A rental firm hires out robots to small fabrication and machining shops, mostly for arc welding, handling and machine loading. It needs a floor-mounted six-axis industrial robot arm. The controller cabinet is supplied separately.

The units get hard use. They move between sites every few weeks, hang from a single hook, and are programmed by people who make mistakes. The arm must hang level from the hook. It must uncouple from its cabinet by hand. It must not lose its zero positions when it is unplugged, or when its backup supply is renewed. If control is lost at full speed, the base axis must stop before its cables are damaged, and the robot must return to use without being unbolted.

The firm's steel pedestals are already in place. Each has four M12 threads on a 246 mm square, and two 10 mm dowels 100 mm ahead of its centre and 135 mm to either side.

| Need | Target or limit |
|---|---|
| Payload | 6 kg, its centre up to 100 mm ahead of the tool face and 50 mm off its axis |
| Reach, base axis to wrist centre | 1,425 mm |
| Turn about the base | at least ±150° |
| Speed | main axes at least 100°/s, wrist axes at least 250°/s |
| Repeatability | ±0.1 mm |
| Mass without cabinet | at most 180 kg |
| Foot | within 340 mm square; connections may overhang behind |
| Tool face | ISO 9409-1-40-4-M6 |
| Supply | 220 V, 3.4 kW of motors |
| Protection | IP40; wrist IP54 |
| Volume | 300 a year |

The designer's answer:

**What the load asks of each axis**

1. **Holding torque.** The worst case is the arm stretched out level with the payload centre 100 mm past the tool face. With estimated link masses, J2 holds (32.5×0.30 + 13×0.62 + 8×1.0 + 2.5×1.28 + 6×1.47) × 9.81 ≈ 370 N m. The same sum about J3 gives about 103 N m. J4 and J5 hold about 14 N m, and J6 holds 6×9.81×0.05 ≈ 3 N m.

| Axis | Motor | Reduction | Hold / rated / peak, N m | Speed |
|---|---|---|---|---|
| J1 | 750 W | 163 | – / 313 / 930 | 140°/s |
| J2 | 1,500 W | 161 | 370 / 602 / 1,500 | 120°/s |
| J3 | 750 W | 137 | 103 / 253 / 610 | 140°/s |
| J4 | 200 W | 81 | 14 / 39 / 98 | 300°/s |
| J5 | 100 W | 87 | 14 / 22 / 51 | 300°/s |
| J6 | 100 W | 80 | 3 / 10 / 28 | 360°/s |

J6 runs its motor fastest: 60 rpm × 80 = 4,800 rpm, under the 5,000 limit. J2's brake holds 12 × 161 = 1,930 N m before losses, so the arm stays up when power drops.

**Reaching 1,425 mm without a balancer**

2. **Link lengths.** The shoulder stands 170 mm forward, the upper arm is 595 mm, and the forearm runs 645 mm at a 140 mm offset: 170 + 595 + √(140² + 645²) = 1,425 mm.

3. **J3's motor sits at the elbow.** The alternative is to drive J3 from the shoulder through a parallel link. That takes about 7.9 kg of motor and reducer off the elbow, which saves 7.9 × 9.81 × 0.595 = 46 N m at J2. J2 already has 230 N m to spare, so the extra rod and bearings aren't worth it. The same margin makes a balancer unnecessary.

4. **One-sided upper arm.** A fork would need a second shoulder bearing and would enclose the J2 motor. A single arm bolts to the J2 output with twelve M10 on a 100 mm circle. Peak torque asks 1,500 / (12 × 0.05) = 2.5 kN of friction per screw, and class 12.9 screws, each clamping with about 50 kN, give 5 kN even at a friction of 0.1. The elbow brings the forearm back to the base's middle plane.

**Turning the base without winding up the cables**

5. **Hollow J1.** A motor in line with J1 would block the middle and force the cables into an outside loop that snags. I use a hollow cycloidal reducer, with the motor 90 mm off-axis driving a 20:100 spur stage. Twelve motor cables and an earth lead rise through a tube of 45 mm bore. They are tied at both ends, at least 0.52 m apart, so 170° of turn twists them 327°/m. The cable is bought for 360°/m.

6. **A stop that can be renewed from above.** A 20 mm 42CrMo4 pin in the turret meets a 16 mm peg in the base about a degree beyond ±170°. Peak torque gives 930 / 0.1225 = 7.6 kN. At 55.5 mm from the pin's weakest section that is 537 MPa, under the 650 MPa yield of the 60 mm bar it's turned from. A full-speed overrun should bend the pin by about 9 mm, an estimate still to be tested. The cables stand 360 × 0.52 = 187°, which leaves 16° past the stop, or 34 mm at the pin. Its 36 mm plug leaves 9 mm round the steel tip, and 7 mm round the polyurethane sleeve on it. That is nothing to spare at the tip and too little at the sleeve, so it isn't shown that the bent pin comes out upward. The bend has to be worked out with the motor still driving, and the plug widened if the pin doesn't clear.

**Keeping the wrist slim and sealed**

7. **J5 by belt.** A motor in line with J5 would reach at least 154 mm from the forearm's middle. Set 150 mm behind the axis and lying across the forearm, it stays inside covers that reach 81 mm. A flat strain-wave reducer sits in one cheek and a sealed bearing in the other.

8. **J6 inside the wrist.** This avoids running a second drive through J5, but its leads must cross that joint. Two flat cables lie coiled between a drum and a case and allow about 310° for J5's 260°. O-rings, sealed bearings and reducer seals close the wrist.

**Moving it, and keeping its zeros**

9. **Hoisting.** The eye bolt stays for good in an M12 thread on top of the shoulder. With J2 at 30° and J3 at 75° the centre of mass should hang below it. An everyday seat on the turret's side box would keep the eye out of the arm's way, but someone would forget to move the bolt, lift about 160 mm off the centre of mass and tip 160 kg on the hook. On the shoulder, the eye reaches 180 mm from J2. The folded wrist's centre stays 302 mm from J2 and the tool face's rim reaches 115 mm from that centre, so the bare arm clears the eye by at least 302 − 115 − 180 = 7 mm. A fitted tool can strike it, as it can the shoulder itself, so the controller gets a forbidden zone there, and a struck eye bolt is renewed before the next hoist. The pull is 160 × 9.81 = 1.6 kN on an eye rated for 2.2 kN.

10. **Two sockets, two cells.** Power and encoder signals leave through two lever-locked sockets. Each backup cell feeds the encoders through its own diode, so one can be changed while the other holds the turn counts. Their common feed is spliced to the encoders' backup pairs behind the socket, because a feed through the plug would be cut with it. Slack under the deck lets the connector plate be drawn out with the cells on it.

**Making 300 a year**

- Sand castings suit the hollow links at this volume. Die-casting tools would serve too few parts, and weldments would need more fitting and stress relief. Most outer cast walls have 1.2° of draft, and most machined faces carry about 3 mm of stock.
- The base is cast iron. The turret and upper arm are ductile iron, for stiffness and to survive knocks. From the elbow outward the castings are A356, because mass there loads J2 and J3.
- Reducer and motor seats that share an axis are bored in one clamping.
- Flat covers, brackets and motor plates are laser-cut sheet, bent where needed.
- J1's gears are hobbed from quenched and tempered 42CrMo4.
- The coil's drum and case are printed PA12, which needs no tool.
- Motors, reducers, bearings, belts, seals, sockets and conduit are bought.

**Putting it together**

1. Join J1's input sleeve, centre gear and bearing. Fit them into the reducer, and the reducer into the turret.
2. Press the stop peg into the base, lower the turret on, and bolt it from below. Press in the cable tube.
3. Fit the J1 motor, then the J2 reducer and motor, then the upper arm.
4. Build the elbow on the bench and bolt it to the arm.
5. Build the wrist into the forearm and bolt the forearm to J4.
6. Drop in the stop pin, thread and tie the harness, record the zeros and close the covers.

In service, the belts are reached under the elbow and forearm covers and tightened by jack screws.

**Check against the brief**

| Target | Verdict |
|---|---|
| Payload 6 kg | holding torque is enough at every axis; bearing loads and cycle duty to be tested |
| Reach | met, 1,425 mm |
| Base turn | met, ±170° for ±150° |
| Speed | met, slowest main axis 120°/s for 100, slowest wrist axes 300°/s for 250 |
| Repeatability | to be tested; J1's spur play alone is 0.16/75/32.5 × 1,425 ≈ 0.09 mm at full reach; the reducers' lost motion has to be added before release, and the gears cut with less play if the sum is too much |
| Mass | met, specified at 151 kg; my link estimate is 160 kg of the 180 allowed, to be weighed |
| Foot and pedestal | met, 308 mm square within 340, holes to match |
| Tool face | met, four M6 and a 6 mm dowel hole on a 40 mm circle, 50 mm face, 25 mm recess |
| Supply | met, 220 V, 3.4 kW |
| IP40, wrist IP54 | to be tested |
| Level hoisting | to be tested |
| Recovery after overrun | J1 to be tested, once its pin's bend is worked out; J2 to J5 missed, as they have no stops |
| Uncoupling, zeros kept | uncoupling met by the lever-locked sockets; zeros to be tested, with the cells' feed joined to the encoder leads behind the socket and not through the plug |
| 300 a year | processes chosen for it; not costed |

**Weak spots still open**

- The upper conduit loop bends to a 43 mm radius at one end of J3, far below three conduit diameters (102 mm), and the lower one to 65 mm. The conduit is a wearing part, but both loops have to be lengthened or their clips moved until they keep to its maker's radius for moving use.
- J2's and J3's motors can slightly exceed their reducers' life ratings if held at rated torque. The holding loads stay well below that, but the cabinet's drives have to be limited to 600 and 245 N m of continuous torque.

**The runaway arm**

- J2 to J6 have no mechanical stops; the controller limits them. If control of J2 or J3 is lost, the arm can swing on into its own turret or the pedestal, so both need buffered stops just past their ranges, sized for full speed and the motor's peak torque. They will add some weight, and they can't protect anyone within the arm's normal reach, so the cell still needs its fence. J4 can twist the wrist's leads past the 360 × 0.64 = 230° they stand, and J5 can drive the wrist into the forearm, so these two need stops as well.
- This need is missed. The stops' places outside J2's 240°, J3's 170°, J4's 420° and J5's 260° of travel, the strength of the castings there and the buffers' stroke have to be worked out. Each degree past J3's range can also take 10 mm off the wrist's gap to the eye bolt.

The model that follows doesn't have these stops yet, and that holds up its release.

design.py (build123d, millimetres) builds the pieces and their assembly, and ends with product, the parts list, where each made piece names the folder of its shop programs. Its other words: bodies: what moves as one, the first standing still; joins: how the copies of a body hold; joints: a tree, each at 0 in the pose drawn; couples: gears, screws, belts and cables; cables: drawn only; order: each copy with the way it comes from, and how far; show: about six seconds of the product at work; stands: false if it is held, hung or bolted down; mounted: what a wall, door or bench holds; yearly: how many are made in a year; spec: the ratings, loads, sizes and flows of such a product; drives: what moves each axis; tools: tool points with their payload; unit: two parts of one bought reducer or screw; tolerances: datums, sizes and fits that matter, by piece. Part 1 of 5:

FILE: design.py
"""Six-axis industrial robot arm, 6 kg at 1425 mm."""

import math
from functools import cache
from typing import NamedTuple

from build123d import *


# ---------------------------------------------------------------- axes and pose
SHOULDER_X, SHOULDER_Z = 170, 420  # J2 from the foot's centre
ARM_LENGTH = 595  # J2 to J3
ELBOW_RISE = 140  # J3 to J4
FOREARM_LENGTH = 645  # J3 to the wrist centre, along J4
FLANGE_X = 112  # wrist centre to the tool face
POSE_J2, POSE_J3, POSE_J5 = -28, -14.5, 91  # from an upright arm, a level forearm and a straight wrist
ANCHOR_GRIP = 12  # the anchor screws reach this far into the user's steel pedestal, which is left out

FLOOR = Pos(0, 0, ANCHOR_GRIP)  # the pedestal's top
ARM = FLOOR * Pos(SHOULDER_X, 0, SHOULDER_Z) * Rot(0, POSE_J2, 0)
ELBOW = ARM * Pos(0, 0, ARM_LENGTH) * Rot(0, POSE_J3, 0)
FORE = ELBOW * Pos(0, 0, ELBOW_RISE)
WRIST = FORE * Pos(FOREARM_LENGTH, 0, 0) * Rot(0, POSE_J5, 0)

# ---------------------------------------------------------------- shop standards
DRAFT = 1.2  # degrees on cast walls
STOCK = 3  # on machined faces of castings
LEAD_IN = 0.5
EDGE_BREAK = 0.4  # on every cut edge that a hand meets; it is chamfered or tumbled, and not drawn
SEAL_LEAD, SEAL_SLOPE = 1.8, 30  # length and angle of the lead-in that squeezes an O-ring
GROOVE_DEPTH, FINE_CORD = {1.5: 1.15, 2: 1.5}, 1.5  # by an O-ring's cord, which is squeezed by a quarter
PAD = 1.5  # depth of a spot face
# Each axis is zeroed by a loose gauge that enters both its links at the zero pose: a pin at J1, J2, J3 and J5, a key at J4 and J6
ZERO_PIN, WRIST_ZERO_PIN, ZERO_KEY = 6, 4, 5
PITCH = {3: 0.5, 4: 0.7, 5: 0.8, 6: 1, 8: 1.25, 10: 1.5, 12: 1.75, 16: 1.5, 32: 1.5}  # M16 and M32 are gland threads
CLEARANCE = {3: 3.4, 4: 4.5, 5: 5.5, 6: 6.6, 8: 9, 10: 11, 12: 13.5}
WAYS = {"+X": (1, 0, 0), "-X": (-1, 0, 0), "+Y": (0, 1, 0), "-Y": (0, -1, 0), "+Z": (0, 0, 1), "-Z": (0, 0, -1)}


def spot(way, level, u=0, v=0):
    """The point at (u, v) on a face square to an axis; u and v are the other two of x, y, z, in that order."""
    return Vector({"X": (level, u, v), "Y": (u, level, v), "Z": (u, v, level)}[way[1]])


def polar(radius, angle, centre=(0, 0)):
    return centre[0] + radius * math.cos(math.radians(angle)), centre[1] + radius * math.sin(math.radians(angle))


def circle_of(count, pitch_circle, start=0, centre=(0, 0)):
    return [polar(pitch_circle / 2, start + 360 * k / count, centre) for k in range(count)]


def corners_of(du, dv, centre=(0, 0)):
    return [(centre[0] + a * du / 2, centre[1] + b * dv / 2) for a, b in ((-1, -1), (1, -1), (1, 1), (-1, 1))]


class Holes(NamedTuple):
    """Like holes in the face that looks along `way` at `level`."""
    way: str
    level: float
    spots: list
    d: float
    depth: float
    kind: str = "drill"  # or "tap", "ream"
    blind: bool = False
    sink: tuple = ()  # counterbore or spot face: diameter, depth
    stretch: float = 0  # slots: between the centres of their ends, along u


class Bore(NamedTuple):
    """A stepped round seat in the face that looks along `way` at `level`."""
    way: str
    level: float
    centre: tuple
    steps: list  # diameter, depth; widest first
    fit: tuple = ()  # the diameters that are H7, with a lead-in
    sealed: tuple = ()  # those of them that take an O-ring


class Land(NamedTuple):
    """A flat that is milled down to `level`, between two corners; with a radius it is a pocket."""
    way: str
    level: float
    low: tuple
    high: tuple
    stock: float = STOCK + 4
    radius: float = 0


class Annulus(NamedTuple):
    """A round flat at `level`, between two diameters."""
    way: str
    level: float
    centre: tuple
    inner: float
    outer: float
    stock: float = STOCK + 4


def outward(way):
    return 1 if way[0] == "+" else -1


def clear(way, level, spots, thread, depth, sink=()):
    return Holes(way, level, spots, CLEARANCE[thread], depth, sink=sink)


def dowelled(way, level, spots, d, depth):
    return Holes(way, level, spots, d, depth, "ream", True)


def zero_notch(way, level, root, depth, v=0):
    """A keyway for the zero gauge, which runs out of a rim toward +u."""
    return Holes(way, level, [(root + ZERO_KEY, v)], ZERO_KEY, depth, blind=True, stretch=ZERO_KEY)


def lead_in(bore, d):
    """Its width and its length."""
    return (SEAL_LEAD * math.tan(math.radians(SEAL_SLOPE)), SEAL_LEAD) if d in bore.sealed else (LEAD_IN, LEAD_IN)


def ring_seat(bore, cord):
    """The first step of a pilot bore: it holds an O-ring round a motor's plain pilot, under the flange."""
    return bore + 2 * cord + 0.2, GROOVE_DEPTH[cord]


def ring_groove(way, level, bore):
    """The groove for a fine O-ring in a joint face."""
    depth = GROOVE_DEPTH[FINE_CORD]
    return Annulus(way, level - outward(way) * depth, (0, 0), bore - 0.6, bore + 2 * FINE_CORD + 0.6, depth)


def tapped(way, level, spots, thread, depth, blind=True):
    return Holes(way, level, spots, thread, depth, "tap", blind)


def core_drill(thread):
    return round(thread - PITCH[thread] + 0.01, 1)


def first_drill(holes):
    return core_drill(holes.d) if holes.kind == "tap" else holes.d - (0.2 if holes.d <= 13 else 0.5) if holes.kind == "ream" else holes.d


def drilled_depth(holes):
    return holes.depth + (3 * PITCH[holes.d] if holes.kind == "tap" else 2 if holes.kind == "ream" else 0)


# ---------------------------------------------------------------- features
def face_plane(way, level, u=0, v=0):
    """A sketch plane whose normal is `way`."""
    return Plane(spot(way, level, u, v), x_dir=(0, 1, 0) if way[1] == "X" else (1, 0, 0), z_dir=WAYS[way])


def side_plane(y):
    """A sketch plane across the joint axes: its x and y are the piece's x and z."""
    return Plane.XZ.offset(-y)


def outline(points, radius=0):
    """A flat polygon; a third number at a corner is its own radius."""
    with BuildSketch(mode=Mode.PRIVATE) as sketch:
        with BuildLine():
            Polyline([p[:2] for p in points], close=True)
        make_face()
        for p in points:
            if r := p[2] if len(p) > 2 else radius:
                fillet(sketch.vertices().sort_by_distance((*p[:2], 0))[0], r)
    face = sketch.face()
    return face if face.normal_at().Z > 0 else -face


def disc(d, centre=(0, 0)):
    return Face(Wire.make_circle(d / 2, Plane((*centre, 0))))


def oblong(u0, u1, v0, v1, radius=0):
    return outline([(u0, v0), (u1, v0), (u1, v1), (u0, v1)], radius)


def stadium(u0, u1, radius, v=0):
    with BuildSketch(mode=Mode.PRIVATE) as sketch:
        with Locations(((u0 + u1) / 2, v)):
            SlotCenterToCenter(u1 - u0, 2 * radius)
    return sketch.face()


def prism(face, axis, start, end, mode=Mode.ADD):
    """Extrudes a flat outline along an axis, from one level to another."""
    plane = {"X": Plane.YZ.offset(start), "Y": side_plane(start), "Z": Plane.XY.offset(start)}[axis]
    return extrude(plane * face, end - start, dir=WAYS["+" + axis], mode=mode)


def drafted(face, axis, start, end, widest, edge=(0, 0), draft=DRAFT, mode=Mode.ADD):
    """A cast body: the outline holds at the level `widest` and narrows away from it; edge rounds the rims at start and end."""
    plane = {"X": Plane.YZ.offset(widest), "Y": side_plane(widest), "Z": Plane.XY.offset(widest)}[axis]
    along = Vector(WAYS["+" + axis])
    with BuildPart(mode=Mode.PRIVATE) as body:
        for level in (start, end):
            if level != widest:
                seed = plane * face
                extrude(seed if seed.normal_at().dot(along) * (level - widest) > 0 else -seed, abs(level - widest), taper=draft)
        for k, radius in zip((0, -1), edge):
            if radius:
                fillet(body.faces().sort_by(Axis((0, 0, 0), along))[k].edges(), radius)
    return body.part if mode == Mode.PRIVATE else add(body.part, mode=mode)


def turned(profile, axis="Z", centre=(0, 0), mode=Mode.ADD):
    """Revolves a profile of (diameter, level) about a line along an axis."""
    origin = spot("+" + axis, 0, *centre)
    radial = Vector((0, 1, 0) if axis == "X" else (1, 0, 0))
    along = Vector(WAYS["+" + axis])
    section = Face(Wire.make_polygon([origin + radial * d / 2 + along * level for d, level in profile]))
    return revolve(section, Axis(origin, along), mode=mode)


def sleeve(outer, inner, start, end, axis="Z", centre=(0, 0), mode=Mode.ADD):
    return turned([(inner, start), (outer, start), (outer, end), (inner, end)], axis, centre, mode)


def sink_in(way, level, spots, profile, at):
    """Cuts a round form of (diameter, depth) into a face at each spot."""
    section = Face(Wire.make_polygon([(d / 2, 0, -depth) for d, depth in [(0, profile[0][1]), *profile]]))
    form = Solid.revolve(section, 360, Axis.Z)
    add([at * face_plane(way, level, *s).location * form for s in spots], mode=Mode.SUBTRACT)


def machine(*features, at=Location()):
    """Cuts lands, bores and holes; `at` places those that lie on a slant."""
    for f in features:
        axis, out = f.way[1], outward(f.way)
        if isinstance(f, Land):
            add(at * prism(oblong(f.low[0], f.high[0], f.low[1], f.high[1], f.radius), axis, f.level, f.level + out * f.stock, Mode.PRIVATE), mode=Mode.SUBTRACT)
        elif isinstance(f, Annulus):
            add(at * sleeve(f.outer, f.inner, f.level, f.level + out * f.stock, axis, f.centre, Mode.PRIVATE), mode=Mode.SUBTRACT)
        elif isinstance(f, Bore):
            profile, top = [], 0
            for d, depth in f.steps:
                wide, long = lead_in(f, d)
                profile += [(d + 2 * wide, top), (d, top + long), (d, depth)] if d in f.fit else [(d, top), (d, depth)]
                top = depth
            sink_in(f.way, f.level, [f.centre], [*profile, (0, top)], at)
        elif f.stretch:
            for u, v in f.spots:
                for d, depth in filter(None, [f.sink, (f.d, f.depth)]):
                    prism(stadium(u - f.stretch / 2, u + f.stretch / 2, d / 2, v), axis, f.level, f.level - out * depth, Mode.SUBTRACT)
        else:
            top = f.sink[1] if f.sink else 0
            profile = [(f.sink[0], 0), (f.sink[0], top)] if f.sink else []
            profile += [(f.d, top), (f.d, f.depth)]
            drill = first_drill(f)
            if f.blind and f.kind != "drill":
                profile += [(drill, f.depth), (drill, drilled_depth(f))]
            sink_in(f.way, f.level, f.spots, [*profile, (0, profile[-1][1] + 0.3 * drill * f.blind)], at)


def toothed(module, teeth, tip_d, backlash, profile_shift, beyond=0):
    """The outline of a 20 degree involute wheel, a tooth on +x; its flanks may run on beyond the tip."""
    pitch_r, angle, shift = module * teeth / 2, math.radians(20), module * profile_shift
    base_r, root_r = pitch_r * math.cos(angle), pitch_r + shift - 1.25 * module
    involute = lambda r: math.tan(a := math.acos(min(base_r / r, 1))) - a
    half = lambda r: math.degrees((math.pi * module / 2 + 2 * shift * math.tan(angle) - backlash) / (2 * pitch_r) + involute(pitch_r) - involute(r))
    low, tip_r, step = max(base_r, root_r), tip_d / 2 + beyond, 360 / teeth
    flank = [low, (low + tip_r) / 2, tip_r]
    edges = []
    for k in range(teeth):
        at = lambda r, side: (*polar(r, k * step + side * half(r)), 0)
        edges += [Edge.make_three_point_arc(*[at(r, side) for r in flank]) for side in (-1, 1)]
        edges.append(Edge.make_three_point_arc(at(tip_r, -1), at(tip_r, 0), at(tip_r, 1)))
        if low > root_r:
            edges += [Edge.make_line(at(root_r, side), at(low, side)) for side in (-1, 1)]
        edges.append(Edge.make_three_point_arc(at(root_r, 1), (*polar(root_r, (k + 0.5) * step), 0), (*polar(root_r, (k + 1) * step - half(root_r)), 0)))
    return Face(Wire(edges))


def edges_at(part, test):
    """The edges of a part that lie wholly where test(point) holds."""
    return [e for e in part.edges() if all(test(e @ t) for t in (0, 0.3, 0.7, 1))]


def blend(part, radius, test=lambda p: True):
    """Rounds a casting's inside corners where test(point) holds."""
    rims = [(face, set(face.edges())) for face in part.faces()]

    def is_inside_corner(edge):
        at = edge @ 0.5
        normals = [face.normal_at(at) for face, rim in rims if edge in rim]
        return len(normals) == 2 and normals[0].dot(normals[1]) < 0.9 and part.part.is_inside(at + (normals[0] - normals[1]).normalized() * 0.05)

    fillet(list(filter(is_inside_corner, edges_at(part, test))), radius)


def near(a, b, within=0.01):
    return abs(a - b) < within


# ---------------------------------------------------------------- bought drives
class Motor(NamedTuple):
    frame: float
    length: float
    corner: float  # diameter over the flange's corners
    flange: float
    pilot: float
    pilot_height: float
    pitch_circle: float
    screw: int
    shaft: float
    shaft_length: float
    key: float
    rotor: float
    end_thread: int  # in the shaft's end, for the screw of a gear or wave generator
    plug: float  # round plugs' diameter; 0 for flat plugs


MOTOR_1500 = Motor(130, 165, 166, 12, 110, 6, 145, 8, 22, 50, 6, 58, 6, 26)
MOTOR_750 = Motor(100, 130, 130, 10, 95, 6, 115, 8, 16, 32, 5, 44, 5, 24)
MOTOR_200 = Motor(60, 92, 80, 6, 50, 2.5, 70, 4, 11, 30, 4, 27, 0, 0)
MOTOR_100 = Motor(40, 95, 54, 5, 30, 2.5, 46, 4, 8, 25, 3, 18, 3, 0)
RING_1500, RING_750 = (112, 2), (96, FINE_CORD)  # O-rings under the flanges: bore and cord
STATOR_END, BRAKE_END = 0.58, 0.78  # shares of a motor's length
PLUG_HEIGHT, FLAT_PLUG = 24, 6

# ---------------------------------------------------------------- J1: hollow cycloidal reducer and spur stage
J1_SEAT = 56  # the carrier's face on the base's deck
J1_CARRIER_D, J1_PILOT_D, J1_FLANGE_D = 160, 184, 222
J1_FLANGE_LOW, J1_FLANGE_TOP = 90, 110
J1_OUTPUT_SPOTS, J1_CASE_SPOTS = circle_of(9, 130), circle_of(12, 204)
J1_DOWEL = [(-66, 0)]
J1_REDUCTION, J1_MODULE, PINION_TEETH, WHEEL_TEETH, BACKLASH = 32.54, 1.5, 20, 100, 0.08
WHEEL_LOW, WHEEL_FACE, WHEEL_BORE = 131, 14, 54
WHEEL_SPOTS = circle_of(6, 80)
J1_BEARING = (65, 85, 10)  # 6813: tight on the gear, and free to slide in the turret
J1_BEARING_LOW, J1_SEAL_LOW = 153, 164
J1_PAD = 186
J1_MOTOR_ANGLE = 135
J1_MOTOR = polar(J1_MODULE * (PINION_TEETH + WHEEL_TEETH) / 2, J1_MOTOR_ANGLE)
J1_MOTOR_SPOTS = circle_of(4, MOTOR_750.pitch_circle, 0, J1_MOTOR)
PINION_LOW, PINION_FACE, PINION_HUB, PINION_LENGTH = 130, 16, 30, 48
PINION_NECK, KEYWAY_TOP, KEYWAY_RELIEF = (26, 11), 10.3, (21.4, 3)  # the hob runs out in the neck; the keyway is DIN 6885, and ends in the relief
TUBE_D, TUBE_BORE, TUBE_COLLAR, TUBE_TOP = 50, 45, 3, 178
TUBE_LAND, TUBE_NOSE, TUBE_LEAD = TUBE_D - 0.1, 46.4, 5  # the lip seal's land, and the small end and length of its DIN 3760 lead-in
BUSH_BORE, BUSH_RIM, BUSH_LENGTH = 40, 4, 12  # a round-mouthed nylon bush in each end of the tube
# The stop is a tough steel pin in a polyurethane sleeve, which meets a hardened peg in the base a degree beyond each end of the range.
# It is put in from above, behind the J1 motor, and its plug is wide enough to let a bent pin out.
STOP_D, STOP_TIP, STOP_LENGTH, BUFFER_D, BUFFER_LENGTH = 20, 18, 63, 22, 30
STOP_PLUG, STOP_HEAD, STOP_CIRCLE = 36, (56, 6), 46
STOP_R, STOP_ANGLE = 122.5, 90
J1_STOP, J1_PEG = polar(STOP_R, STOP_ANGLE), polar(STOP_R, STOP_ANGLE + 180)
PEG_D, PEG_LENGTH, PEG_SOCKET, PEG_BOSS, PEG_SEAT = 16, 55, 40, 46, 80
J1_DRAIN, J1_ZERO = [polar(46, 100)], [(-150, 0)]
# The leads that J1 twists are tied down on a tongue of the battery bracket, and again under a bracket in the turret's side box.
BUNDLE_D, TONGUE, TONGUE_NECK, TIE_NOTCH = 24, 18, 14, 9
BASE_TIE, TURRET_TIE = (-124, 36), (-73, 216)  # x and z; y and z

# ---------------------------------------------------------------- base
FOOT, FOOT_CORNER, FOOT_TOP, ANCHOR_SEAT = 308, 34, 18, 15.5
ANCHORS, ANCHOR_WASHER = corners_of(246, 246), (24, 13, 2.5)
DRUM_D, DRUM_TOP, WELL_D = 296, 144, 274
BASE_PARTING = 10
DECK_UNDER, DECK_TOP = 42, 60
FLOOR_COVER_D, FLOOR_COVER_Z = 250, 6
FLOOR_SPOTS = circle_of(6, 236, 30)
BOX_BACK, BOX_HALF, BOX_TOP = -209, 76, 122  # connector box
BOX_MIDDLE = (BASE_PARTING + BOX_TOP) / 2
LEAD_WAY, LEAD_WAY_RISE = (-62, -16, -98), 8  # y, y and the end in x of a raised way for the leads
PANEL_SPOTS = corners_of(134, 96, (0, BOX_MIDDLE))
BASE_BELOW = [
    Land("-Z", 0, (-FOOT / 2, -FOOT / 2), (FOOT / 2, FOOT / 2)),
    Bore("-Z", 0, (0, 0), [(FLOOR_COVER_D + 2, FLOOR_COVER_Z)]),
    Annulus("-Z", DECK_UNDER, (0, 0), 0, 154),
    Bore("-Z", DECK_UNDER, (0, 0), [(TUBE_D, 18)], (TUBE_D,)),
    J1_OUTPUT_HOLES := clear("-Z", DECK_UNDER, J1_OUTPUT_SPOTS, 10, 19),
    tapped("-Z", FLOOR_COVER_Z, FLOOR_SPOTS, 4, 8),
    J1_DRAIN_HOLE := tapped("-Z", DECK_UNDER, J1_DRAIN, 10, 19, False),  # grease enters under the reducer
    dowelled("-Z", 0, [(100, -135), (100, 135)], 10, 9),
]
BASE_ABOVE = [
    Annulus("+Z", DRUM_TOP, (0, 0), WELL_D - 10, DRUM_D + 30),
    Bore("+Z", DECK_TOP, (0, 0), [(J1_CARRIER_D, DECK_TOP - J1_SEAT)], (J1_CARRIER_D,)),
    dowelled("+Z", J1_SEAT, J1_DOWEL, 8, 8),
    dowelled("+Z", PEG_SEAT, [J1_PEG], PEG_D, PEG_SOCKET),
    dowelled("+Z", DRUM_TOP, J1_ZERO, ZERO_PIN, 12),
    ANCHOR_HOLES := clear("+Z", FOOT_TOP, ANCHORS, 12, FOOT_TOP, (28, FOOT_TOP - ANCHOR_SEAT)),
]
STUD_HOLES = Holes("+Z", DECK_TOP, circle_of(6, 196, 50), 11, DECK_TOP - DECK_UNDER)  # for the mill's studs
BASE_BEHIND = [
    Land("-X", BOX_BACK, (-BOX_HALF, BASE_PARTING), (BOX_HALF, BOX_TOP)),
    tapped("-X", BOX_BACK, PANEL_SPOTS, 5, 9),
    BASE_EARTH_HOLE := Holes("-X", -DRUM_D / 2, [(0, 76)], 5, 14, "tap", False, (24, PAD)),  # its seat is kept bare of paint
]
UNION_HOLE = tapped("+Y", DRUM_D / 2, [(J1_DRAIN[0][0], 32)], 10, 15, False)  # for J1's grease hose

# ---------------------------------------------------------------- J2: cycloidal reducer
J2_CENTRE = (SHOULDER_X, SHOULDER_Z)
J2_FACE = -68  # the output's face
J2_OUTPUT_D, J2_PILOT_D, J2_FLANGE_D = 140, 160, 183
J2_FLANGE_FRONT, J2_FLANGE_SEAT, J2_MOTOR_SEAT = -52, -34, 24
J2_OUTPUT_SPOTS, J2_CASE_CIRCLE = circle_of(12, 100, 15), (16, 172, 11.25)
J2_DOWEL = [(28, 0)]
J2_REDUCTION = 161
J2_ZERO = (-22, 118)  # from the axis

# ---------------------------------------------------------------- turret
DISC_D, DISC_UNDER, DISC_TOP = 326, 146, 173
SKIRT_D = 222  # the ring that the J1 reducer hangs from
SIDE_TOP = 296
SIDE_BOX = [(-117, 166), (117, 166), (117, 262), (66, SIDE_TOP), (-50, SIDE_TOP), (-117, 228)]
SIDE_FACE, SIDE_BACK, SIDE_FLOOR = -157, -48, 180
SUMP, SUMP_FLOOR = [(-106, -56), (-106, -106), (-45, -143), (45, -143), (106, -106), (106, -56)], 163  # the disc is cored out under the side box
PAD_RIM = [(-75, -40), (-132, 0), (-130, 78, 12), (-78, 132, 12), (-16, 154, 30), (29, 153, 27), (33, 0), (32, -40)]  # under the J1 motor and the stop
SIDE_SPOTS = [(-104, 181), (104, 181), (104, 254), (60, 283), (-45, 283), (-104, 222)]
HOOD_HALF, HOOD_TOP = 36, 246  # over the cable tube
BARREL_D, BARREL_FACE, BARREL_BACK = 216, -62, 78
COLUMN_FACE = -50
RIB_NEAR, RIB_FAR = 42, 66
RIB = [(100, 166), (132, 166), (184, 278, 150), (243, 352), (100, 300)]
# The eye bolt stays in a thread on top of the shoulder, which lies over the centre of mass with J2 at 30 and J3 at 75 degrees
LIFT_SPOT, LIFT_SEAT = (156, -14), 548
STOP_SOCKET = J1_PAD - DISC_UNDER
TIE_BRACKET_SPOTS = [(-7, 254), (7, 254)]
SPOUT_TILT = 34  # of the side box's front slope, which takes the conduit
SPOUT = Rot(0, SPOUT_TILT, 0)
SPOUT_SPOT, SPOUT_SEAT = (-80, -122), 278
J1_GLANDS, J2_GLANDS = [(-80, 234), (-52, 262)], [(64, 200), (84, 220)]
TURRET_BELOW = [
    Annulus("-Z", J1_FLANGE_TOP, (0, 0), 150, SKIRT_D + 14),
    Annulus("-Z", DISC_UNDER, (0, 0), SKIRT_D, SKIRT_D + 37, 40),
    Annulus("-Z", DISC_UNDER, (0, 0), SKIRT_D + 4, DISC_D + 14),
    Bore("-Z", J1_FLANGE_TOP, (0, 0), [(J1_PILOT_D, 13)], (J1_PILOT_D,), (J1_PILOT_D,)),
    Annulus("-Z", J1_BEARING_LOW, (0, 0), 0, 104),
    Bore("-Z", J1_BEARING_LOW, (0, 0), [(J1_BEARING[1], J1_BEARING[2] + 0.5), (65, J1_SEAL_LOW + 8 - J1_BEARING_LOW), (54, SIDE_FLOOR - J1_BEARING_LOW)], (J1_BEARING[1], 65)),
    tapped("-Z", J1_FLANGE_TOP, J1_CASE_SPOTS, 8, 18),
    Holes("-Z", DISC_UNDER, J1_ZERO, ZERO_PIN, DISC_TOP - DISC_UNDER, "ream"),
]
TURRET_ABOVE = [
    Land("+Z", J1_PAD, (-136, -8), (-39, 138), radius=9),
    Land("+Z", J1_PAD, (-62, 39), (24, 138), radius=9),
    Land("+Z", J1_PAD, (-62, 92), (38, 160), radius=9),
    Annulus("+Z", J1_PAD, J1_MOTOR, 0, 106),
    Bore("+Z", J1_PAD, J1_MOTOR, [ring_seat(*RING_750), (MOTOR_750.pilot, 6.5), (37, 63)], (MOTOR_750.pilot,)),
    Bore("+Z", J1_PAD, J1_STOP, [(STOP_PLUG, STOP_SOCKET + 1)], (STOP_PLUG,)),
    tapped("+Z", J1_PAD, J1_MOTOR_SPOTS, 8, 17),
    J1_GREASE := tapped("+Z", J1_PAD, [(11, 77)], 10, 37, False),  # air and old grease leave above the reducer
    tapped("+Z", J1_PAD, circle_of(2, STOP_CIRCLE, 0, J1_STOP), 5, 12),
]
TURRET_NEAR = [
    Land("-Y", SIDE_FACE, (-118, 138), (118, 298)),
    tapped("-Y", SIDE_FACE, SIDE_SPOTS, 5, 9),
    tapped("-Y", SIDE_BACK - 8, J2_GLANDS, 16, 19, False),
    Annulus("-Y", BARREL_FACE, J2_CENTRE, 170, 270, STOCK),
    Bore("-Y", BARREL_FACE, J2_CENTRE, [(J2_FLANGE_D + 2, J2_FLANGE_SEAT - BARREL_FACE), (J2_PILOT_D, 63)], (J2_PILOT_D,), (J2_PILOT_D,)),
    tapped("-Y", J2_FLANGE_SEAT, circle_of(*J2_CASE_CIRCLE, J2_CENTRE), 6, 14),
    dowelled("-Y", BARREL_FACE + 1, [(SHOULDER_X + J2_ZERO[0], SHOULDER_Z + J2_ZERO[1])], ZERO_PIN, 12),
]
TURRET_FAR = [
    Annulus("+Y", J2_MOTOR_SEAT, J2_CENTRE, 0, 176),
    Bore("+Y", J2_MOTOR_SEAT, J2_CENTRE, [ring_seat(*RING_1500), (MOTOR_1500.pilot, 18)], (MOTOR_1500.pilot,)),  # goes through, so that it is cut together with the reducer's seat
    tapped("+Y", J2_MOTOR_SEAT, circle_of(4, MOTOR_1500.pitch_circle, 45, J2_CENTRE), 8, 15),
    J2_GREASE := tapped("+Y", J2_MOTOR_SEAT, [polar(74, 90, J2_CENTRE)], 10, 24, False),  # air and old grease leave on the motor's side
]
J1_GLAND_HOLES = tapped("+Y", SIDE_BACK, J1_GLANDS, 16, 9, False)
TIE_BRACKET_THREADS = tapped("+Y", SIDE_BACK, TIE_BRACKET_SPOTS, 4, 9, False)
LIFT_HOLE = Holes("+Z", LIFT_SEAT + 3, [LIFT_SPOT], 12, 27, "tap", True, (26, 3))
TURRET_SPOUT = [Holes("+Z", SPOUT_SEAT + 5, [SPOUT_SPOT], 32, 22, "tap", sink=(43, 5))]

# ---------------------------------------------------------------- J3: cycloidal reducer
J3_CENTRE = (0, ARM_LENGTH)
J3_FACE = -61
J3_OUTPUT_D, J3_PILOT_D, J3_FLANGE_D = 94, 113, 133
J3_FLANGE_FRONT, J3_FLANGE_SEAT, J3_MOTOR_SEAT = -50, -36, 48
J3_OUTPUT_CIRCLE, J3_CASE_SPOTS = (9, 62, 0), circle_of(16, 123, 11.25)
J3_DOWEL_X = -40
J3_REDUCTION = 137
J3_ZERO = (-28, -70)  # from the axis

# ---------------------------------------------------------------- upper arm
ARM_BACK, ARM_FRONT, ARM_RIM = -72, -158, -112
ROOT_BOSS, TIP_BOSS, ARM_WIDE, ARM_NARROW = 162, 114, 106, 78
ROOT_DISC, ROOT_FACE, TIP_DISC, TIP_FACE = 192, -64, 130, -57
ROOT_FLOOR, TIP_FLOOR, CHANNEL_FLOOR = -92, -82, -114
CHANNEL = (130, 86, 64, 42)  # its two round ends, its width at J2 and at J3
ARM_COVER_ENDS, ARM_COVER_HALF, ARM_COVER = (131, 508), (40, 32), 2
ARM_COVER_SPOTS = [(side * x, z) for x, z in ((35, 140), (31.5, 310), (27.5, 499)) for side in (-1, 1)]
ARM_WINDOWS = [(0, z) for z in (215, 325, 435)]  # core prints
CLIP_SPOTS = [(0, 165), (0, 478)]
ARM_EARTH = [(0, 270)]
ARM_INSIDE = [
    Annulus("+Y", ROOT_FACE, (0, 0), 0, ROOT_DISC + 4),
    Annulus("+Y", TIP_FACE, J3_CENTRE, 0, TIP_DISC + 4),
    Bore("+Y", ROOT_FACE, (0, 0), [(J2_OUTPUT_D, ROOT_FACE - J2_FACE)], (J2_OUTPUT_D,)),
    Bore("+Y", TIP_FACE, J3_CENTRE, [(J3_OUTPUT_D, TIP_FACE - J3_FACE)], (J3_OUTPUT_D,)),
    dowelled("+Y", J2_FACE, J2_DOWEL, 8, 8.5),
    dowelled("+Y", J3_FACE, [(J3_DOWEL_X, ARM_LENGTH)], 8, 9),
    Holes("+Y", ARM_BACK, [J2_ZERO], ZERO_PIN, 40, "ream"),
    dowelled("+Y", ARM_BACK, [(J3_ZERO[0], ARM_LENGTH + J3_ZERO[1])], ZERO_PIN, 12),
]
ARM_STUD_HOLES = Holes("+Y", ARM_BACK, ARM_WINDOWS, 11, 10)  # for the mill's studs
ARM_OUTSIDE = [
    Land("-Y", ARM_FRONT + ARM_COVER, (-58, ARM_COVER_ENDS[0] - 0.5), (58, ARM_COVER_ENDS[1] + 0.5), 3, 9),
    tapped("-Y", ARM_FRONT + ARM_COVER, ARM_COVER_SPOTS, 4, 10),
    Holes("-Y", CHANNEL_FLOOR, CLIP_SPOTS, 5, 12, "tap", True, (24, PAD)),
    ARM_EARTH_HOLE := Holes("-Y", CHANNEL_FLOOR, ARM_EARTH, 5, 10, "tap", False, (24, PAD)),
    J2_OUTPUT_HOLES := clear("-Y", ROOT_FLOOR, J2_OUTPUT_SPOTS, 10, J2_FACE - ROOT_FLOOR, (18, 8)),
    J3_OUTPUT_HOLES := clear("-Y", TIP_FLOOR, circle_of(*J3_OUTPUT_CIRCLE, J3_CENTRE), 8, J3_FACE - TIP_FLOOR, (14.5, 7)),
    J2_INLET := tapped("-Y", ROOT_FLOOR, [(0, 0)], 10, J2_FACE - ROOT_FLOOR, False),  # grease enters on the output's side
    J3_INLET := tapped("-Y", TIP_FLOOR, [J3_CENTRE], 10, J3_FACE - TIP_FLOOR, False),
]

# ---------------------------------------------------------------- belts: T5, 10 wide
BELT_PITCH, BELT_WIDTH, BELT_BACK, BELT_TOOTH = 5, 10, 1, 1.2
MOTOR_PULLEY_TEETH, J4_PULLEY_TEETH, J5_PULLEY_TEETH = 24, 39, 26
PULLEY_WIDTH = 12
PULLEY_MODULE, PULLEY_PLAY = 1.5, 0.1  # the grooves are generated by a stock hob
PULLEY_SHIFT = {MOTOR_PULLEY_TEETH: 0.07, J4_PULLEY_TEETH: 0.61, J5_PULLEY_TEETH: 0.14}  # gives the T5 groove's mouth of 2.96
J4_SHEET, J5_SHEET = 5, 4  # motor plates
J4_TAB_HEIGHT, J5_TAB_HEIGHT, TAB_WIDTH, JACK_HEIGHT = 28, 20, 16, 14
BLOCK_LENGTH, BLOCK_WIDTH, BLOCK_HEIGHT, BLOCK_PITCH, JACK_GAP = 12, 30, 19, 18, 3
BLOCK_HOLES = clear("+Z", BLOCK_HEIGHT, [(0, -BLOCK_PITCH / 2), (0, BLOCK_PITCH / 2)], 4, BLOCK_HEIGHT, (8, 5))
JACK_HOLE = clear("-X", -BLOCK_LENGTH / 2, [(0, JACK_HEIGHT)], 4, BLOCK_LENGTH)
SLOT_WASHER, PLATE_WASHER = (15, 5.3, 1.2), (9, 4.3, 0.8)  # over the J4 and J5 plates' slots

# ---------------------------------------------------------------- in-line plugs, where the wrist's leads part, and the ties that J4 twists them between
PLUG_SIZE, PLUG_WAYS, LEAD_PITCH = (30, 26, 10), 14, 5  # a power and an encoder lead side by side: apart on the socket, together on the plug and in a tie
PLUG_HOLE = clear("+Z", PLUG_SIZE[2], [(7, 0)], 3, PLUG_SIZE[2])
ELBOW_PLUG, FORE_PLUG = (13, 182), (FOREARM_LENGTH - 77, -15)
ELBOW_PLUG_SCREW, FORE_PLUG_SCREW = ((u + PLUG_HOLE.spots[0][0], v) for u, v in (ELBOW_PLUG, FORE_PLUG))
SADDLE, SADDLE_FLOOR, TIE_T = (10, 10, 6), 1.5, 1.2
ELBOW_SADDLE, FORE_SADDLE = (ELBOW_PLUG[0] - 33, ELBOW_PLUG[1]), (FORE_PLUG[0] - 35, FORE_PLUG[1])


def pulley_d(teeth):
    return teeth * BELT_PITCH / math.pi - 0.85


def blank_d(teeth):
    """A pulley is hobbed at this diameter, and its teeth are then topped."""
    return round(PULLEY_MODULE * (teeth + 2 + 2 * PULLEY_SHIFT[teeth]), 2)


# ---------------------------------------------------------------- J4: hollow strain wave reducer
J4_CENTRE = (0, ELBOW_RISE)
J4_SEAT, J4_FLANGE_FRONT, J4_FACE = 100, 120, 134
J4_PILOT_D, J4_FLANGE_D, J4_OUTPUT_D, J4_SHAFT_D = 88, 110, 85, 38
J4_CASE_CIRCLE, J4_OUTPUT_SPOTS = (12, 102, 15), circle_of(12, 76, 15)
J4_REDUCTION = 50
J4_BELT_X, J4_PULLEY_BACK, J4_PULLEY_HUB = 74, 58, 52
J4_MOTOR = (-59.5, 148)  # sets a T5-280 belt
J4_PLATE_SEAT, J4_TAB = 56, 45  # the plate's front face; its tab from the motor's axis
J4_PLATE_SPOTS = [(-129, 98), (-56, 97), (-56, 187), (-127, 176)]
J4_BLOCK = (J4_MOTOR[0] - J4_TAB - JACK_GAP - BLOCK_LENGTH / 2, J4_MOTOR[1])
J4_BLOCK_SEAT = 49  # puts the jack screw behind the housing's rim, where a straight key reaches it
ROOT_D, ROOT_BACK, ROOT_SEAT, ROOT_FRONT, ROOT_PILOT = 116, 101, 146, 157, 66  # where the forearm begins
ROOT_SPOTS = [polar(50, side + a) for side in (0, 180) for a in (-60, -30, 30, 60)]
ROOT_DOWEL = [(0, 50)]
GUARD_D, GUARD_BORE, GUARD_BACK, GUARD_FLANGE, GUARD_SEAT = 27, 23, 50, 48, ROOT_SEAT + 3
GUARD_SPOTS = circle_of(3, 38)
J4_FLANGE_CUTS = [
    J4_OUTPUT_HOLES := clear("+X", ROOT_SEAT, J4_OUTPUT_SPOTS, 4, ROOT_SEAT - J4_FACE, (8, 5)),
    tapped("+X", ROOT_SEAT, ROOT_SPOTS, 5, 11),
    dowelled("+X", ROOT_SEAT, ROOT_DOWEL, 5, 6),
    tapped("+X", GUARD_SEAT, GUARD_SPOTS, 3, 7),
]
J4_FLANGE_NOTCH = zero_notch("-X", ROOT_BACK, J4_FLANGE_D / 2 - 2, 5)

# ---------------------------------------------------------------- elbow
ELBOW_BARREL_D = 134
ELBOW_SIDE, ELBOW_FAR, ELBOW_FRONT, ELBOW_JOINT, ELBOW_WALL_X = -157, 62, 92, 40, 83
ELBOW_RIM = [(ELBOW_SIDE, 81.5, 6), (0, 78, 0), (ELBOW_FAR, 79.5, 10), (ELBOW_FAR, 203.5, 10), (0, 205, 0), (-104, 202.5, 3), (-107, 196, 2), (ELBOW_SIDE, 194.5, 38)]
ELBOW_ROOM = [(-148, 88, 8), (55, 86, 8), (55, 197, 8), (-96, 196, 8), (-104, 188, 0), (-148, 187, 28)]
ELBOW_SILL = [(-41, 70), (-41, 94, 3), (47, 94, 14), (47, 210), (70, 210), (70, 70)]  # floor and far wall are thick where they carry the forearm
NECK = [(20, 30), (49, 44), (ELBOW_FRONT - 1, 79, 4), (ELBOW_FRONT - 1, 85), (ELBOW_JOINT - 6, 85), (ELBOW_JOINT - 6, 75.5), (10, 75, 60), (-34, 55)]
HAUNCH = [(ELBOW_JOINT - 6, 62, 3), (55, 49, 4), (ELBOW_FRONT - 1, 79, 4), (ELBOW_FRONT - 1, 92), (ELBOW_JOINT - 6, 92)]  # the neck runs on under the far wall
LID_SPOTS = [(50, 90), (50, 194), (-86, 194), (-92, 90)]
LID_BACK, LID_WALL = -28, 5
HUMP, HUMP_BACK = (-99, 40, 109, 187), -49  # over the J4 motor
CHUTE_TILT = -130  # of the cover's sloping underside, which takes the conduit
CHUTE = Rot(0, CHUTE_TILT, 0)
CHUTE_SEAT, CHUTE_ENDS, CHUTE_SPOT = -74, (52, 122), (80, -126)
CHUTE_SIDE, CHUTE_EDGE, CHUTE_LEG, CHUTE_SHEET = -154, -103, 20, 2
CHUTE_SCREWS = [(61, CHUTE_SEAT - 13), (113, CHUTE_SEAT - 13)]
LEAD_BOX = (60, 90, 86, 126, 122)  # x, x, z, z and its end in y
LEAD_FACE, LEAD_SPOT = ELBOW_FAR - 1.5, (72, 106)
LEAD_BOX_SPOTS = [(76, 92), (76, 120)]
ZERO_LUG = 24  # its thickness
ELBOW_NEAR = [
    Annulus("-Y", J3_FLANGE_SEAT, (0, 0), 0, ELBOW_BARREL_D + 3, STOCK + 1),
    Bore("-Y", J3_FLANGE_SEAT, (0, 0), [(J3_PILOT_D, 37)], (J3_PILOT_D,), (J3_PILOT_D,)),
    tapped("-Y", J3_FLANGE_SEAT, J3_CASE_SPOTS, 5, 13),
    Holes("-Y", -ZERO_LUG, [J3_ZERO], ZERO_PIN, ZERO_LUG, "ream"),
]
ELBOW_FAR_SIDE = [
    Annulus("+Y", J3_MOTOR_SEAT, (0, 0), 0, ELBOW_BARREL_D + 3, STOCK + 1),
    Bore("+Y", J3_MOTOR_SEAT, (0, 0), [ring_seat(*RING_750), (MOTOR_750.pilot, 30)], (MOTOR_750.pilot,)),  # goes through, so that it is cut together with the reducer's seat
    tapped("+Y", J3_MOTOR_SEAT, circle_of(4, MOTOR_750.pitch_circle, 45), 8, 17),
    Land("+Y", LEAD_FACE, (LEAD_BOX[0] - 4, LEAD_BOX[2] - 4), (LEAD_BOX[1] + 10, LEAD_BOX[3] + 4), 2, 9),
    Holes("+Y", LEAD_FACE, [LEAD_SPOT], 16, 24),
    tapped("+Y", LEAD_FACE, LEAD_BOX_SPOTS, 4, 9),
]
ELBOW_AHEAD = [
    Annulus("+X", J4_SEAT, J4_CENTRE, 0, ROOT_D + 6),
    Bore("+X", J4_SEAT, J4_CENTRE, [(J4_PILOT_D, J4_SEAT - ELBOW_WALL_X + 1)], (J4_PILOT_D,)),
    tapped("+X", J4_SEAT, circle_of(*J4_CASE_CIRCLE, J4_CENTRE), 4, 11.5),
    J4_PLATE_SLOTS := Holes("+X", ELBOW_FRONT + 1, J4_PLATE_SPOTS, 6, ELBOW_FRONT + 1 - J4_PLATE_SEAT, sink=(SLOT_WASHER[0] + 1, 6), stretch=3),
    zero_notch("+X", J4_SEAT, J4_FLANGE_D / 2, 4, ELBOW_RISE),
]
ELBOW_BEHIND = [
    Land("-X", ELBOW_JOINT, (ELBOW_SIDE - 10, 77), (ELBOW_FAR + 10, 215), radius=9),
    tapped("-X", ELBOW_JOINT, LID_SPOTS, 4, 13.5),
    *[Annulus("-X", J4_PLATE_SEAT, post, 0, 20, J4_PLATE_SEAT - ELBOW_JOINT) for post in J4_PLATE_SPOTS],
    Land("-X", J4_BLOCK_SEAT, (J4_BLOCK[0] - 14, J4_BLOCK[1] - 22), (J4_BLOCK[0] + 14, J4_BLOCK[1] + 22), radius=6),
    tapped("-X", J4_BLOCK_SEAT, [(J4_BLOCK[0], J4_BLOCK[1] + v) for _, v in BLOCK_HOLES.spots], 4, 12.5),
    tapped("-X", ELBOW_JOINT, [ELBOW_PLUG_SCREW], 3, 7),
    ELBOW_SADDLE_HOLE := Holes("-X", ELBOW_JOINT, [ELBOW_SADDLE], 3, 9.5, "tap", True, (16, PAD)),
    J3_GREASE := Holes("-X", -ELBOW_BARREL_D / 2 - 1, [(10, 0)], 10, 22, "tap", sink=(16, 3)),  # air and old grease leave on the motor's side
]
LID_RIM = [Land("+X", ELBOW_JOINT, (ELBOW_SIDE, 76), (ELBOW_FAR, 207))]
LID_BEHIND = [LID_HOLES := clear("-X", LID_BACK, LID_SPOTS, 4, ELBOW_JOINT - LID_BACK, (8, ELBOW_JOINT - 8 - LID_BACK))]
LID_CHUTE = [
    Land("+Z", CHUTE_SEAT, (CHUTE_ENDS[0] - 12, ELBOW_SIDE - 12), (CHUTE_ENDS[1] + 12, CHUTE_EDGE + 1), radius=6),
    Land("+Z", CHUTE_SEAT - CHUTE_LEG - 1, (CHUTE_ENDS[0] - 5.5, CHUTE_SIDE - 14), (CHUTE_ENDS[1] + 5.5, CHUTE_SIDE), CHUTE_LEG + 2, 5),
    Land("+Z", CHUTE_SEAT - CHUTE_SHEET, (CHUTE_ENDS[0] - 5.5, CHUTE_SIDE - 14), (CHUTE_ENDS[1] + 5.5, CHUTE_SIDE + CHUTE_SHEET), CHUTE_SHEET + 1, 5),  # room for the plate's bend
    Bore("+Z", CHUTE_SEAT, CHUTE_SPOT, [(42, 7)]),
]
LID_SIDE = [tapped("-Y", CHUTE_SIDE, CHUTE_SCREWS, 4, 9, False)]

# ---------------------------------------------------------------- J5: flat strain wave reducer, input shaft and support bearing
# Size 20 is 70 across and 30 long, with a wave generator of 50. Its case lies in the near cheek, and is screwed to a cap that holds the input shaft.
J5_CENTRE = (FOREARM_LENGTH, 0)
J5_FACE, J5_CASE_FRONT, J5_CASE_BACK, J5_SCREW_SEAT = -29, -31.5, -59, -24.5
J5_OUTPUT_D, J5_CASE_D, J5_SHAFT_D = 54, 70, 10
J5_GENERATOR = (50, 20, 23, 29.5)  # outside, bore, and its faces from the output's
J5_CASE_SPOTS, J5_OUTPUT_SPOTS, J5_GENERATOR_SPOTS = circle_of(8, 64, 22.5), circle_of(8, 28, 22.5), circle_of(4, 26, 45)
J5_REDUCTION = 80
J5_INPUT_BEARING, J5_INPUT_BEARING_Z = (J5_SHAFT_D, 19, 5), (10, 31)  # two sealed 6800, of clearance C3 for their tight seats, take the belt's pull and keep the grease in: one in the output, one in the cap
BEARING_LIP = 16.5
CAP_D, CAP_BACK, CAP_BOSS, CAP_CIRCLE, CAP_RING = 85, -62.5, 25, (8, 78, 22.5), 54
J5_BELT_Y = -69
J5_MOTOR_X = FOREARM_LENGTH - 150  # sets a T5-425 belt
J5_PLATE_SEAT, J5_TAB = -50, 31
J5_PLATE_SPOTS = corners_of(26, 58, (J5_MOTOR_X, 0))
J5_BLOCK_X = J5_MOTOR_X - J5_TAB - JACK_GAP - BLOCK_LENGTH / 2
J5_BEARING, J5_BEARING_Y = (55, 72, 9), 45  # 6811: tight on the support ring, and free to slide in the fork
RING_PILOT, RING_PLAY, RING_BORE, RING_END = 37, 0.3, 30, J5_BEARING_Y + J5_BEARING[2]  # the bearing centres the ring before its screws are tightened
RING_SPOTS = circle_of(6, 43)
J5_ZERO = (-41, 0)  # from the axis
ZERO_PLUG_HEAD, ZERO_PLUG_STEM = (7, 2), (WRIST_ZERO_PIN + 0.3, 6)  # a rubber plug under the near cover shuts the zero pin's hole in the cheek

# ---------------------------------------------------------------- the J6 leads' way over J5
# Two flat cables lie side by side, like a clock spring, between a drum on the wrist and a case on the far cheek, and are tied down at both ends.
# Their 500 mm allow 310 degrees for J5's 260, and what flexes is never bent tighter than ten thicknesses.
FLAT_T, FLAT_WIDTH, FLAT_GAP = 2, 8, 0.5
COIL_DRUM, COIL_ROOM, COIL_WALL, COIL_POST, COIL_FIN = 38, 68, 1.5, 16, 2.5
COIL_FLOOR = RING_END + 2.5
COIL_LOW, COIL_TOP = COIL_FLOOR + FLAT_GAP, COIL_FLOOR + 2 * (FLAT_WIDTH + FLAT_GAP)
COIL_TURN, COIL_TURNS, COIL_TIE_X = 15, 2.75, -30  # drum and case are turned so that the outlet points at the plug
COIL_EAR_CIRCLE, COIL_EAR, DRUM_CIRCLE = 79, (7, 3), 46

# ---------------------------------------------------------------- forearm
FORE_R, FORE_HALF, FORE_WALL, FORK_HALF = 48, 55, 6, 39
FORE_BOX_X, FORK_X = FOREARM_LENGTH - 288, FOREARM_LENGTH - 86
FORE_TUBE_D, FORE_RIB, LUG_R = 84, 16, 62
SIDE_RIB, SIDE_RIB_Y = 18, 53
COVER_HEIGHT, COVER_WALL, COVER_ROOM, COVER_SCREW_R = 26, 4, 36.5, 42
COVER_END_ROOM = 44  # round the J5 cap and the coil case
COVER_MIDDLE, COVER_HALF = (FORE_BOX_X + FOREARM_LENGTH) / 2, (FOREARM_LENGTH - FORE_BOX_X) / 2
COVER_SPOTS = [(-COVER_HALF - COVER_SCREW_R, 0), (COVER_HALF + COVER_SCREW_R, 0), *[(x, side * COVER_SCREW_R) for x in (-98, 0, 98) for side in (-1, 1)]]
COVER_FACE = [Land("-Z", 0, (-COVER_HALF - FORE_R, -FORE_R), (COVER_HALF + FORE_R, FORE_R))]
COVER_TOP = [COVER_HOLES := clear("+Z", COVER_HEIGHT, COVER_SPOTS, 4, COVER_HEIGHT, (7.5, 12))]
FORE_COVER_SPOTS = [(COVER_MIDDLE + u, v) for u, v in COVER_SPOTS]
FORE_LAND = (FORE_BOX_X - FORE_R, -FORE_R), (FOREARM_LENGTH + FORE_R, FORE_R)

FOREARM_NEAR = [
    Land("-Y", -FORE_HALF, *FORE_LAND),
    Bore("-Y", -FORE_HALF, J5_CENTRE, [(J5_CASE_D, FORE_HALF - FORK_HALF + 1)], (J5_CASE_D,)),
    tapped("-Y", -FORE_HALF, circle_of(*CAP_CIRCLE, J5_CENTRE), 3, 10),
    Land("-Y", J5_PLATE_SEAT, (J5_MOTOR_X - 62, -37), (J5_MOTOR_X + 32, 37), 10, 9),
    tapped("-Y", J5_PLATE_SEAT, J5_PLATE_SPOTS + [(J5_BLOCK_X, v) for _, v in BLOCK_HOLES.spots], 4, 9, False),
    tapped("-Y", -FORE_HALF, FORE_COVER_SPOTS, 4, 8),
    Holes("-Y", -FORE_HALF, [(FOREARM_LENGTH + J5_ZERO[0], J5_ZERO[1])], WRIST_ZERO_PIN, FORE_HALF - FORK_HALF, "ream"),
]
FOREARM_FAR = [
    Land("+Y", FORE_HALF, *FORE_LAND),
    Bore("+Y", FORE_HALF, J5_CENTRE, [(J5_BEARING[1], FORE_HALF - J5_BEARING_Y + 0.5), (J5_CASE_D + 0.6, FORE_HALF - FORK_HALF + 1)], (J5_BEARING[1],)),  # the boring head passes on to the near cheek
    tapped("+Y", FORE_HALF, FORE_COVER_SPOTS, 4, 8),
    tapped("+Y", FORE_HALF, [FORE_PLUG_SCREW, FORE_SADDLE, *circle_of(2, COIL_EAR_CIRCLE, 90, J5_CENTRE)], 3, 8),
]
FOREARM_ROOT = [
    Annulus("-X", ROOT_SEAT, (0, 0), 0, 140),
    Bore("-X", ROOT_SEAT, (0, 0), [(ROOT_PILOT, 4)], (ROOT_PILOT,)),
    clear("-X", ROOT_SEAT, ROOT_SPOTS, 5, 16),
    dowelled("-X", ROOT_SEAT, ROOT_DOWEL, 5, 6.5),
]
SEAT_PATH, SEAT_CUTTER = 64.5, 40  # screw seats behind the root flange: the arcs' radius and width
SEAT_ARCS = [(side + 29, side + 61) for side in range(0, 360, 90)]

# ---------------------------------------------------------------- wrist and J6, inside
# The J6 reducer, size 17, is 62 across and 26.5 long, with a wave generator of 42. The generator goes on the motor's shaft from the front, after the adapter.
WRIST_D, WRIST_HALF, NECK_D, NECK_END, NECK_BORE = 93, 37, 72, 65, 56
J6_MOTOR_SEAT, J6_SEAT, ADAPTER_END, J6_CASE_END, J6_FACE = 59, 74, 76.5, 98, 100.5
J6_CASE_D, J6_OUTPUT_D, J6_GENERATOR_D, J6_REDUCTION = 62, 44, 42, 80
J6_MOTOR_RING, J6_CASE_RING, NECK_RING = 34, 45, 53  # the O-rings' bores; the first two close the grease chamber
ADAPTER_SPOTS, J6_CASE_SPOTS, J6_OUTPUT_SPOTS = circle_of(4, 64, 45), circle_of(8, 54, 22.5), circle_of(8, 34, 22.5)
J6_DOWEL = [(-16, 0)]
J6_MOTOR_SPOTS = circle_of(2, MOTOR_100.pitch_circle, 45)
WRIST_NEAR = [
    Annulus("-Y", -WRIST_HALF, (0, 0), 0, WRIST_D + 4),
    Bore("-Y", -WRIST_HALF, (0, 0), [(J5_CASE_D + 2, WRIST_HALF + J5_CASE_FRONT + 0.5), (J5_OUTPUT_D, WRIST_HALF + J5_FACE)], (J5_OUTPUT_D,)),
    dowelled("-Y", -WRIST_HALF, [J5_ZERO], WRIST_ZERO_PIN, 7),
]
WRIST_FAR = [
    Annulus("+Y", WRIST_HALF, (0, 0), 0, WRIST_D + 4),
    Bore("+Y", WRIST_HALF, (0, 0), [(RING_PILOT, 10)], (RING_PILOT,)),
    Annulus("+Y", J5_SCREW_SEAT, (0, 0), 0, 36, 4),
    J5_OUTPUT_HOLES := clear("+Y", J5_SCREW_SEAT, J5_OUTPUT_SPOTS, 4, 6),
    tapped("+Y", WRIST_HALF, RING_SPOTS, 3, 10, False),
]
WRIST_AHEAD = [
    Annulus("+X", NECK_END, (0, 0), 0, NECK_D + 6),
    Bore("+X", NECK_END, (0, 0), [(NECK_BORE, 27)], (NECK_BORE,), (NECK_BORE,)),
    tapped("+X", NECK_END, ADAPTER_SPOTS, 3, 7.5),
    zero_notch("+X", NECK_END, NECK_D / 2 - 4, 5),
]
ADAPTER_FRONT = [ring_groove("+X", J6_SEAT, J6_CASE_RING), ADAPTER_HOLES := clear("+X", ADAPTER_END, ADAPTER_SPOTS, 3, ADAPTER_END - NECK_END, (6, 6)), tapped("+X", J6_SEAT, J6_CASE_SPOTS, 3, 6)]
ADAPTER_BACK = [ring_groove("-X", J6_MOTOR_SEAT, J6_MOTOR_RING), tapped("-X", J6_MOTOR_SEAT, J6_MOTOR_SPOTS, 4, 8.5)]
RING_HOLES, DRUM_THREADS = clear("+Y", RING_END, RING_SPOTS, 3, RING_END - WRIST_HALF, (6, 4)), tapped("+Y", RING_END, circle_of(2, DRUM_CIRCLE, 30), 3, 7)
CAP_FRONT = [ring_groove("+Y", J5_CASE_BACK, CAP_RING)]
CAP_BEHIND = [
    J5_CASE_HOLES := clear("-Y", CAP_BACK, J5_CASE_SPOTS, 3, J5_CASE_BACK - CAP_BACK),
    CAP_HOLES := clear("-Y", CAP_BACK, circle_of(*CAP_CIRCLE), 3, -FORE_HALF - CAP_BACK),
    Holes("-Y", CAP_BACK, circle_of(2, 93), 16, -FORE_HALF - CAP_BACK, stretch=5),  # for the cover's screw boss and the zero pin
]
# The tool face is ISO 9409-1-40-4-M6.
TOOL_D, TOOL_BACK, TOOL_RECESS, TOOL_CIRCLE = 50, J6_CASE_END + 0.5, (25, 6), 40
TOOL_CUTS = [
    tapped("+X", FLANGE_X, circle_of(4, TOOL_CIRCLE, 45), 6, FLANGE_X - TOOL_BACK, False),
    dowelled("+X", FLANGE_X, [(0, TOOL_CIRCLE / 2)], 6, 7),
    J6_OUTPUT_HOLES := clear("+X", FLANGE_X, J6_OUTPUT_SPOTS, 3, FLANGE_X - J6_FACE, (6, 5.5)),
]
TOOL_BEHIND = [dowelled("-X", J6_FACE, J6_DOWEL, 4, 5), zero_notch("-X", TOOL_BACK, J6_OUTPUT_D / 2 - 3, 3.5)]

# ---------------------------------------------------------------- connector plate and battery
PANEL, PANEL_SIZE = 4, (148, 108)
SOCKET_Y, SOCKET_CUT = (-7, 39), (35, 65)  # size 10B bulkhead housings
SOCKET_SPOTS = [s for y in SOCKET_Y for s in corners_of(32, 83, (y, BOX_MIDDLE))]
BRACKET, BRACKET_Y, BRACKET_TOE, BRACKET_LEG, BRACKET_HALF = 3, -56, -31, 56, 39
BRACKET_SPOTS, EARTH_SPOT = [(-40, BOX_MIDDLE - 31), (-40, BOX_MIDDLE + 31)], (-40, BOX_MIDDLE)
BOARD_SIZE, BOARD, SPACER = (42, 36), 1.6, 5
BOARD_CENTRE, HOLDER_CENTRE = (BOX_BACK + 33, BOX_MIDDLE + 20), (BOX_BACK + 35, BOX_MIDDLE - 20)
BOARD_SPOTS, HOLDER_SPOTS = corners_of(34, 28), [(0, -11), (0, 11)]
BOARD_CORNER, BOARD_HOLE, CELL_PLUGS, OUTLET_PLUG, PLUG_TOP = 2, 3.2, [(-6, 10), (6, 10)], (0, -11), 8
CONDUIT_D, LEAD_WAYS = 34, circle_of(8, 17, 90)  # the thin leads lie round the J3 power lead

# ---------------------------------------------------------------- turned pieces: (diameter, level) along their axis
SLIP, PRESS, SEAT, SMALL_SEAT = 0.04, 0.07, 0.015, 0.01  # off a spigot, on the cable tube, on the bearings' seats


class Round(NamedTuple):
    axis: str
    outside: list
    inside: list
    grooves: tuple = ()  # diameter, from, to
    chamfers: tuple = (LEAD_IN, LEAD_IN)  # outside, inside
    reliefs: tuple = ()  # grooves in the bore


def stepped(*rows):
    """A contour from rows of (diameter, from, to)."""
    return [p for d, start, end in rows for p in ((d, start), (d, end))]


WHEEL_TIP, PINION_TIP = J1_MODULE * (WHEEL_TEETH + 2), J1_MODULE * (PINION_TEETH + 2)
WHEEL_TOP, PINION_SEAT = WHEEL_LOW + WHEEL_FACE, J1_PAD - MOTOR_750.shaft_length - PINION_LOW
J4_PULLEY_FRONT = J4_BELT_X + PULLEY_WIDTH / 2
CABLE_TUBE = Round("Z", stepped((TUBE_D + 4, DECK_UNDER - TUBE_COLLAR, DECK_UNDER), (TUBE_D + PRESS, DECK_UNDER, J1_SEAT - 1), (TUBE_LAND, J1_SEAT, TUBE_TOP)), stepped((TUBE_BORE, DECK_UNDER - TUBE_COLLAR, TUBE_TOP)), chamfers=(0.8, 0.3))
CENTRE_GEAR = Round("Z", stepped((WHEEL_TIP, WHEEL_LOW, WHEEL_TOP), (J1_BEARING[0] + 4, WHEEL_TOP, J1_BEARING_LOW), (J1_BEARING[0] + SEAT, J1_BEARING_LOW, J1_BEARING_LOW + J1_BEARING[2])),
                    stepped((64, WHEEL_LOW, WHEEL_LOW + 3.5), (WHEEL_BORE, WHEEL_LOW + 3.5, J1_BEARING_LOW + J1_BEARING[2])))
PINION = Round("Z", stepped((PINION_TIP, 0, PINION_FACE), (PINION_HUB, PINION_FACE, PINION_LENGTH)), stepped((CLEARANCE[5], 0, PINION_SEAT), (MOTOR_750.shaft, PINION_SEAT, PINION_LENGTH)),
               ((PINION_NECK[0], PINION_FACE, PINION_FACE + PINION_NECK[1]),), reliefs=((KEYWAY_RELIEF[0], PINION_SEAT, PINION_SEAT + KEYWAY_RELIEF[1]),))
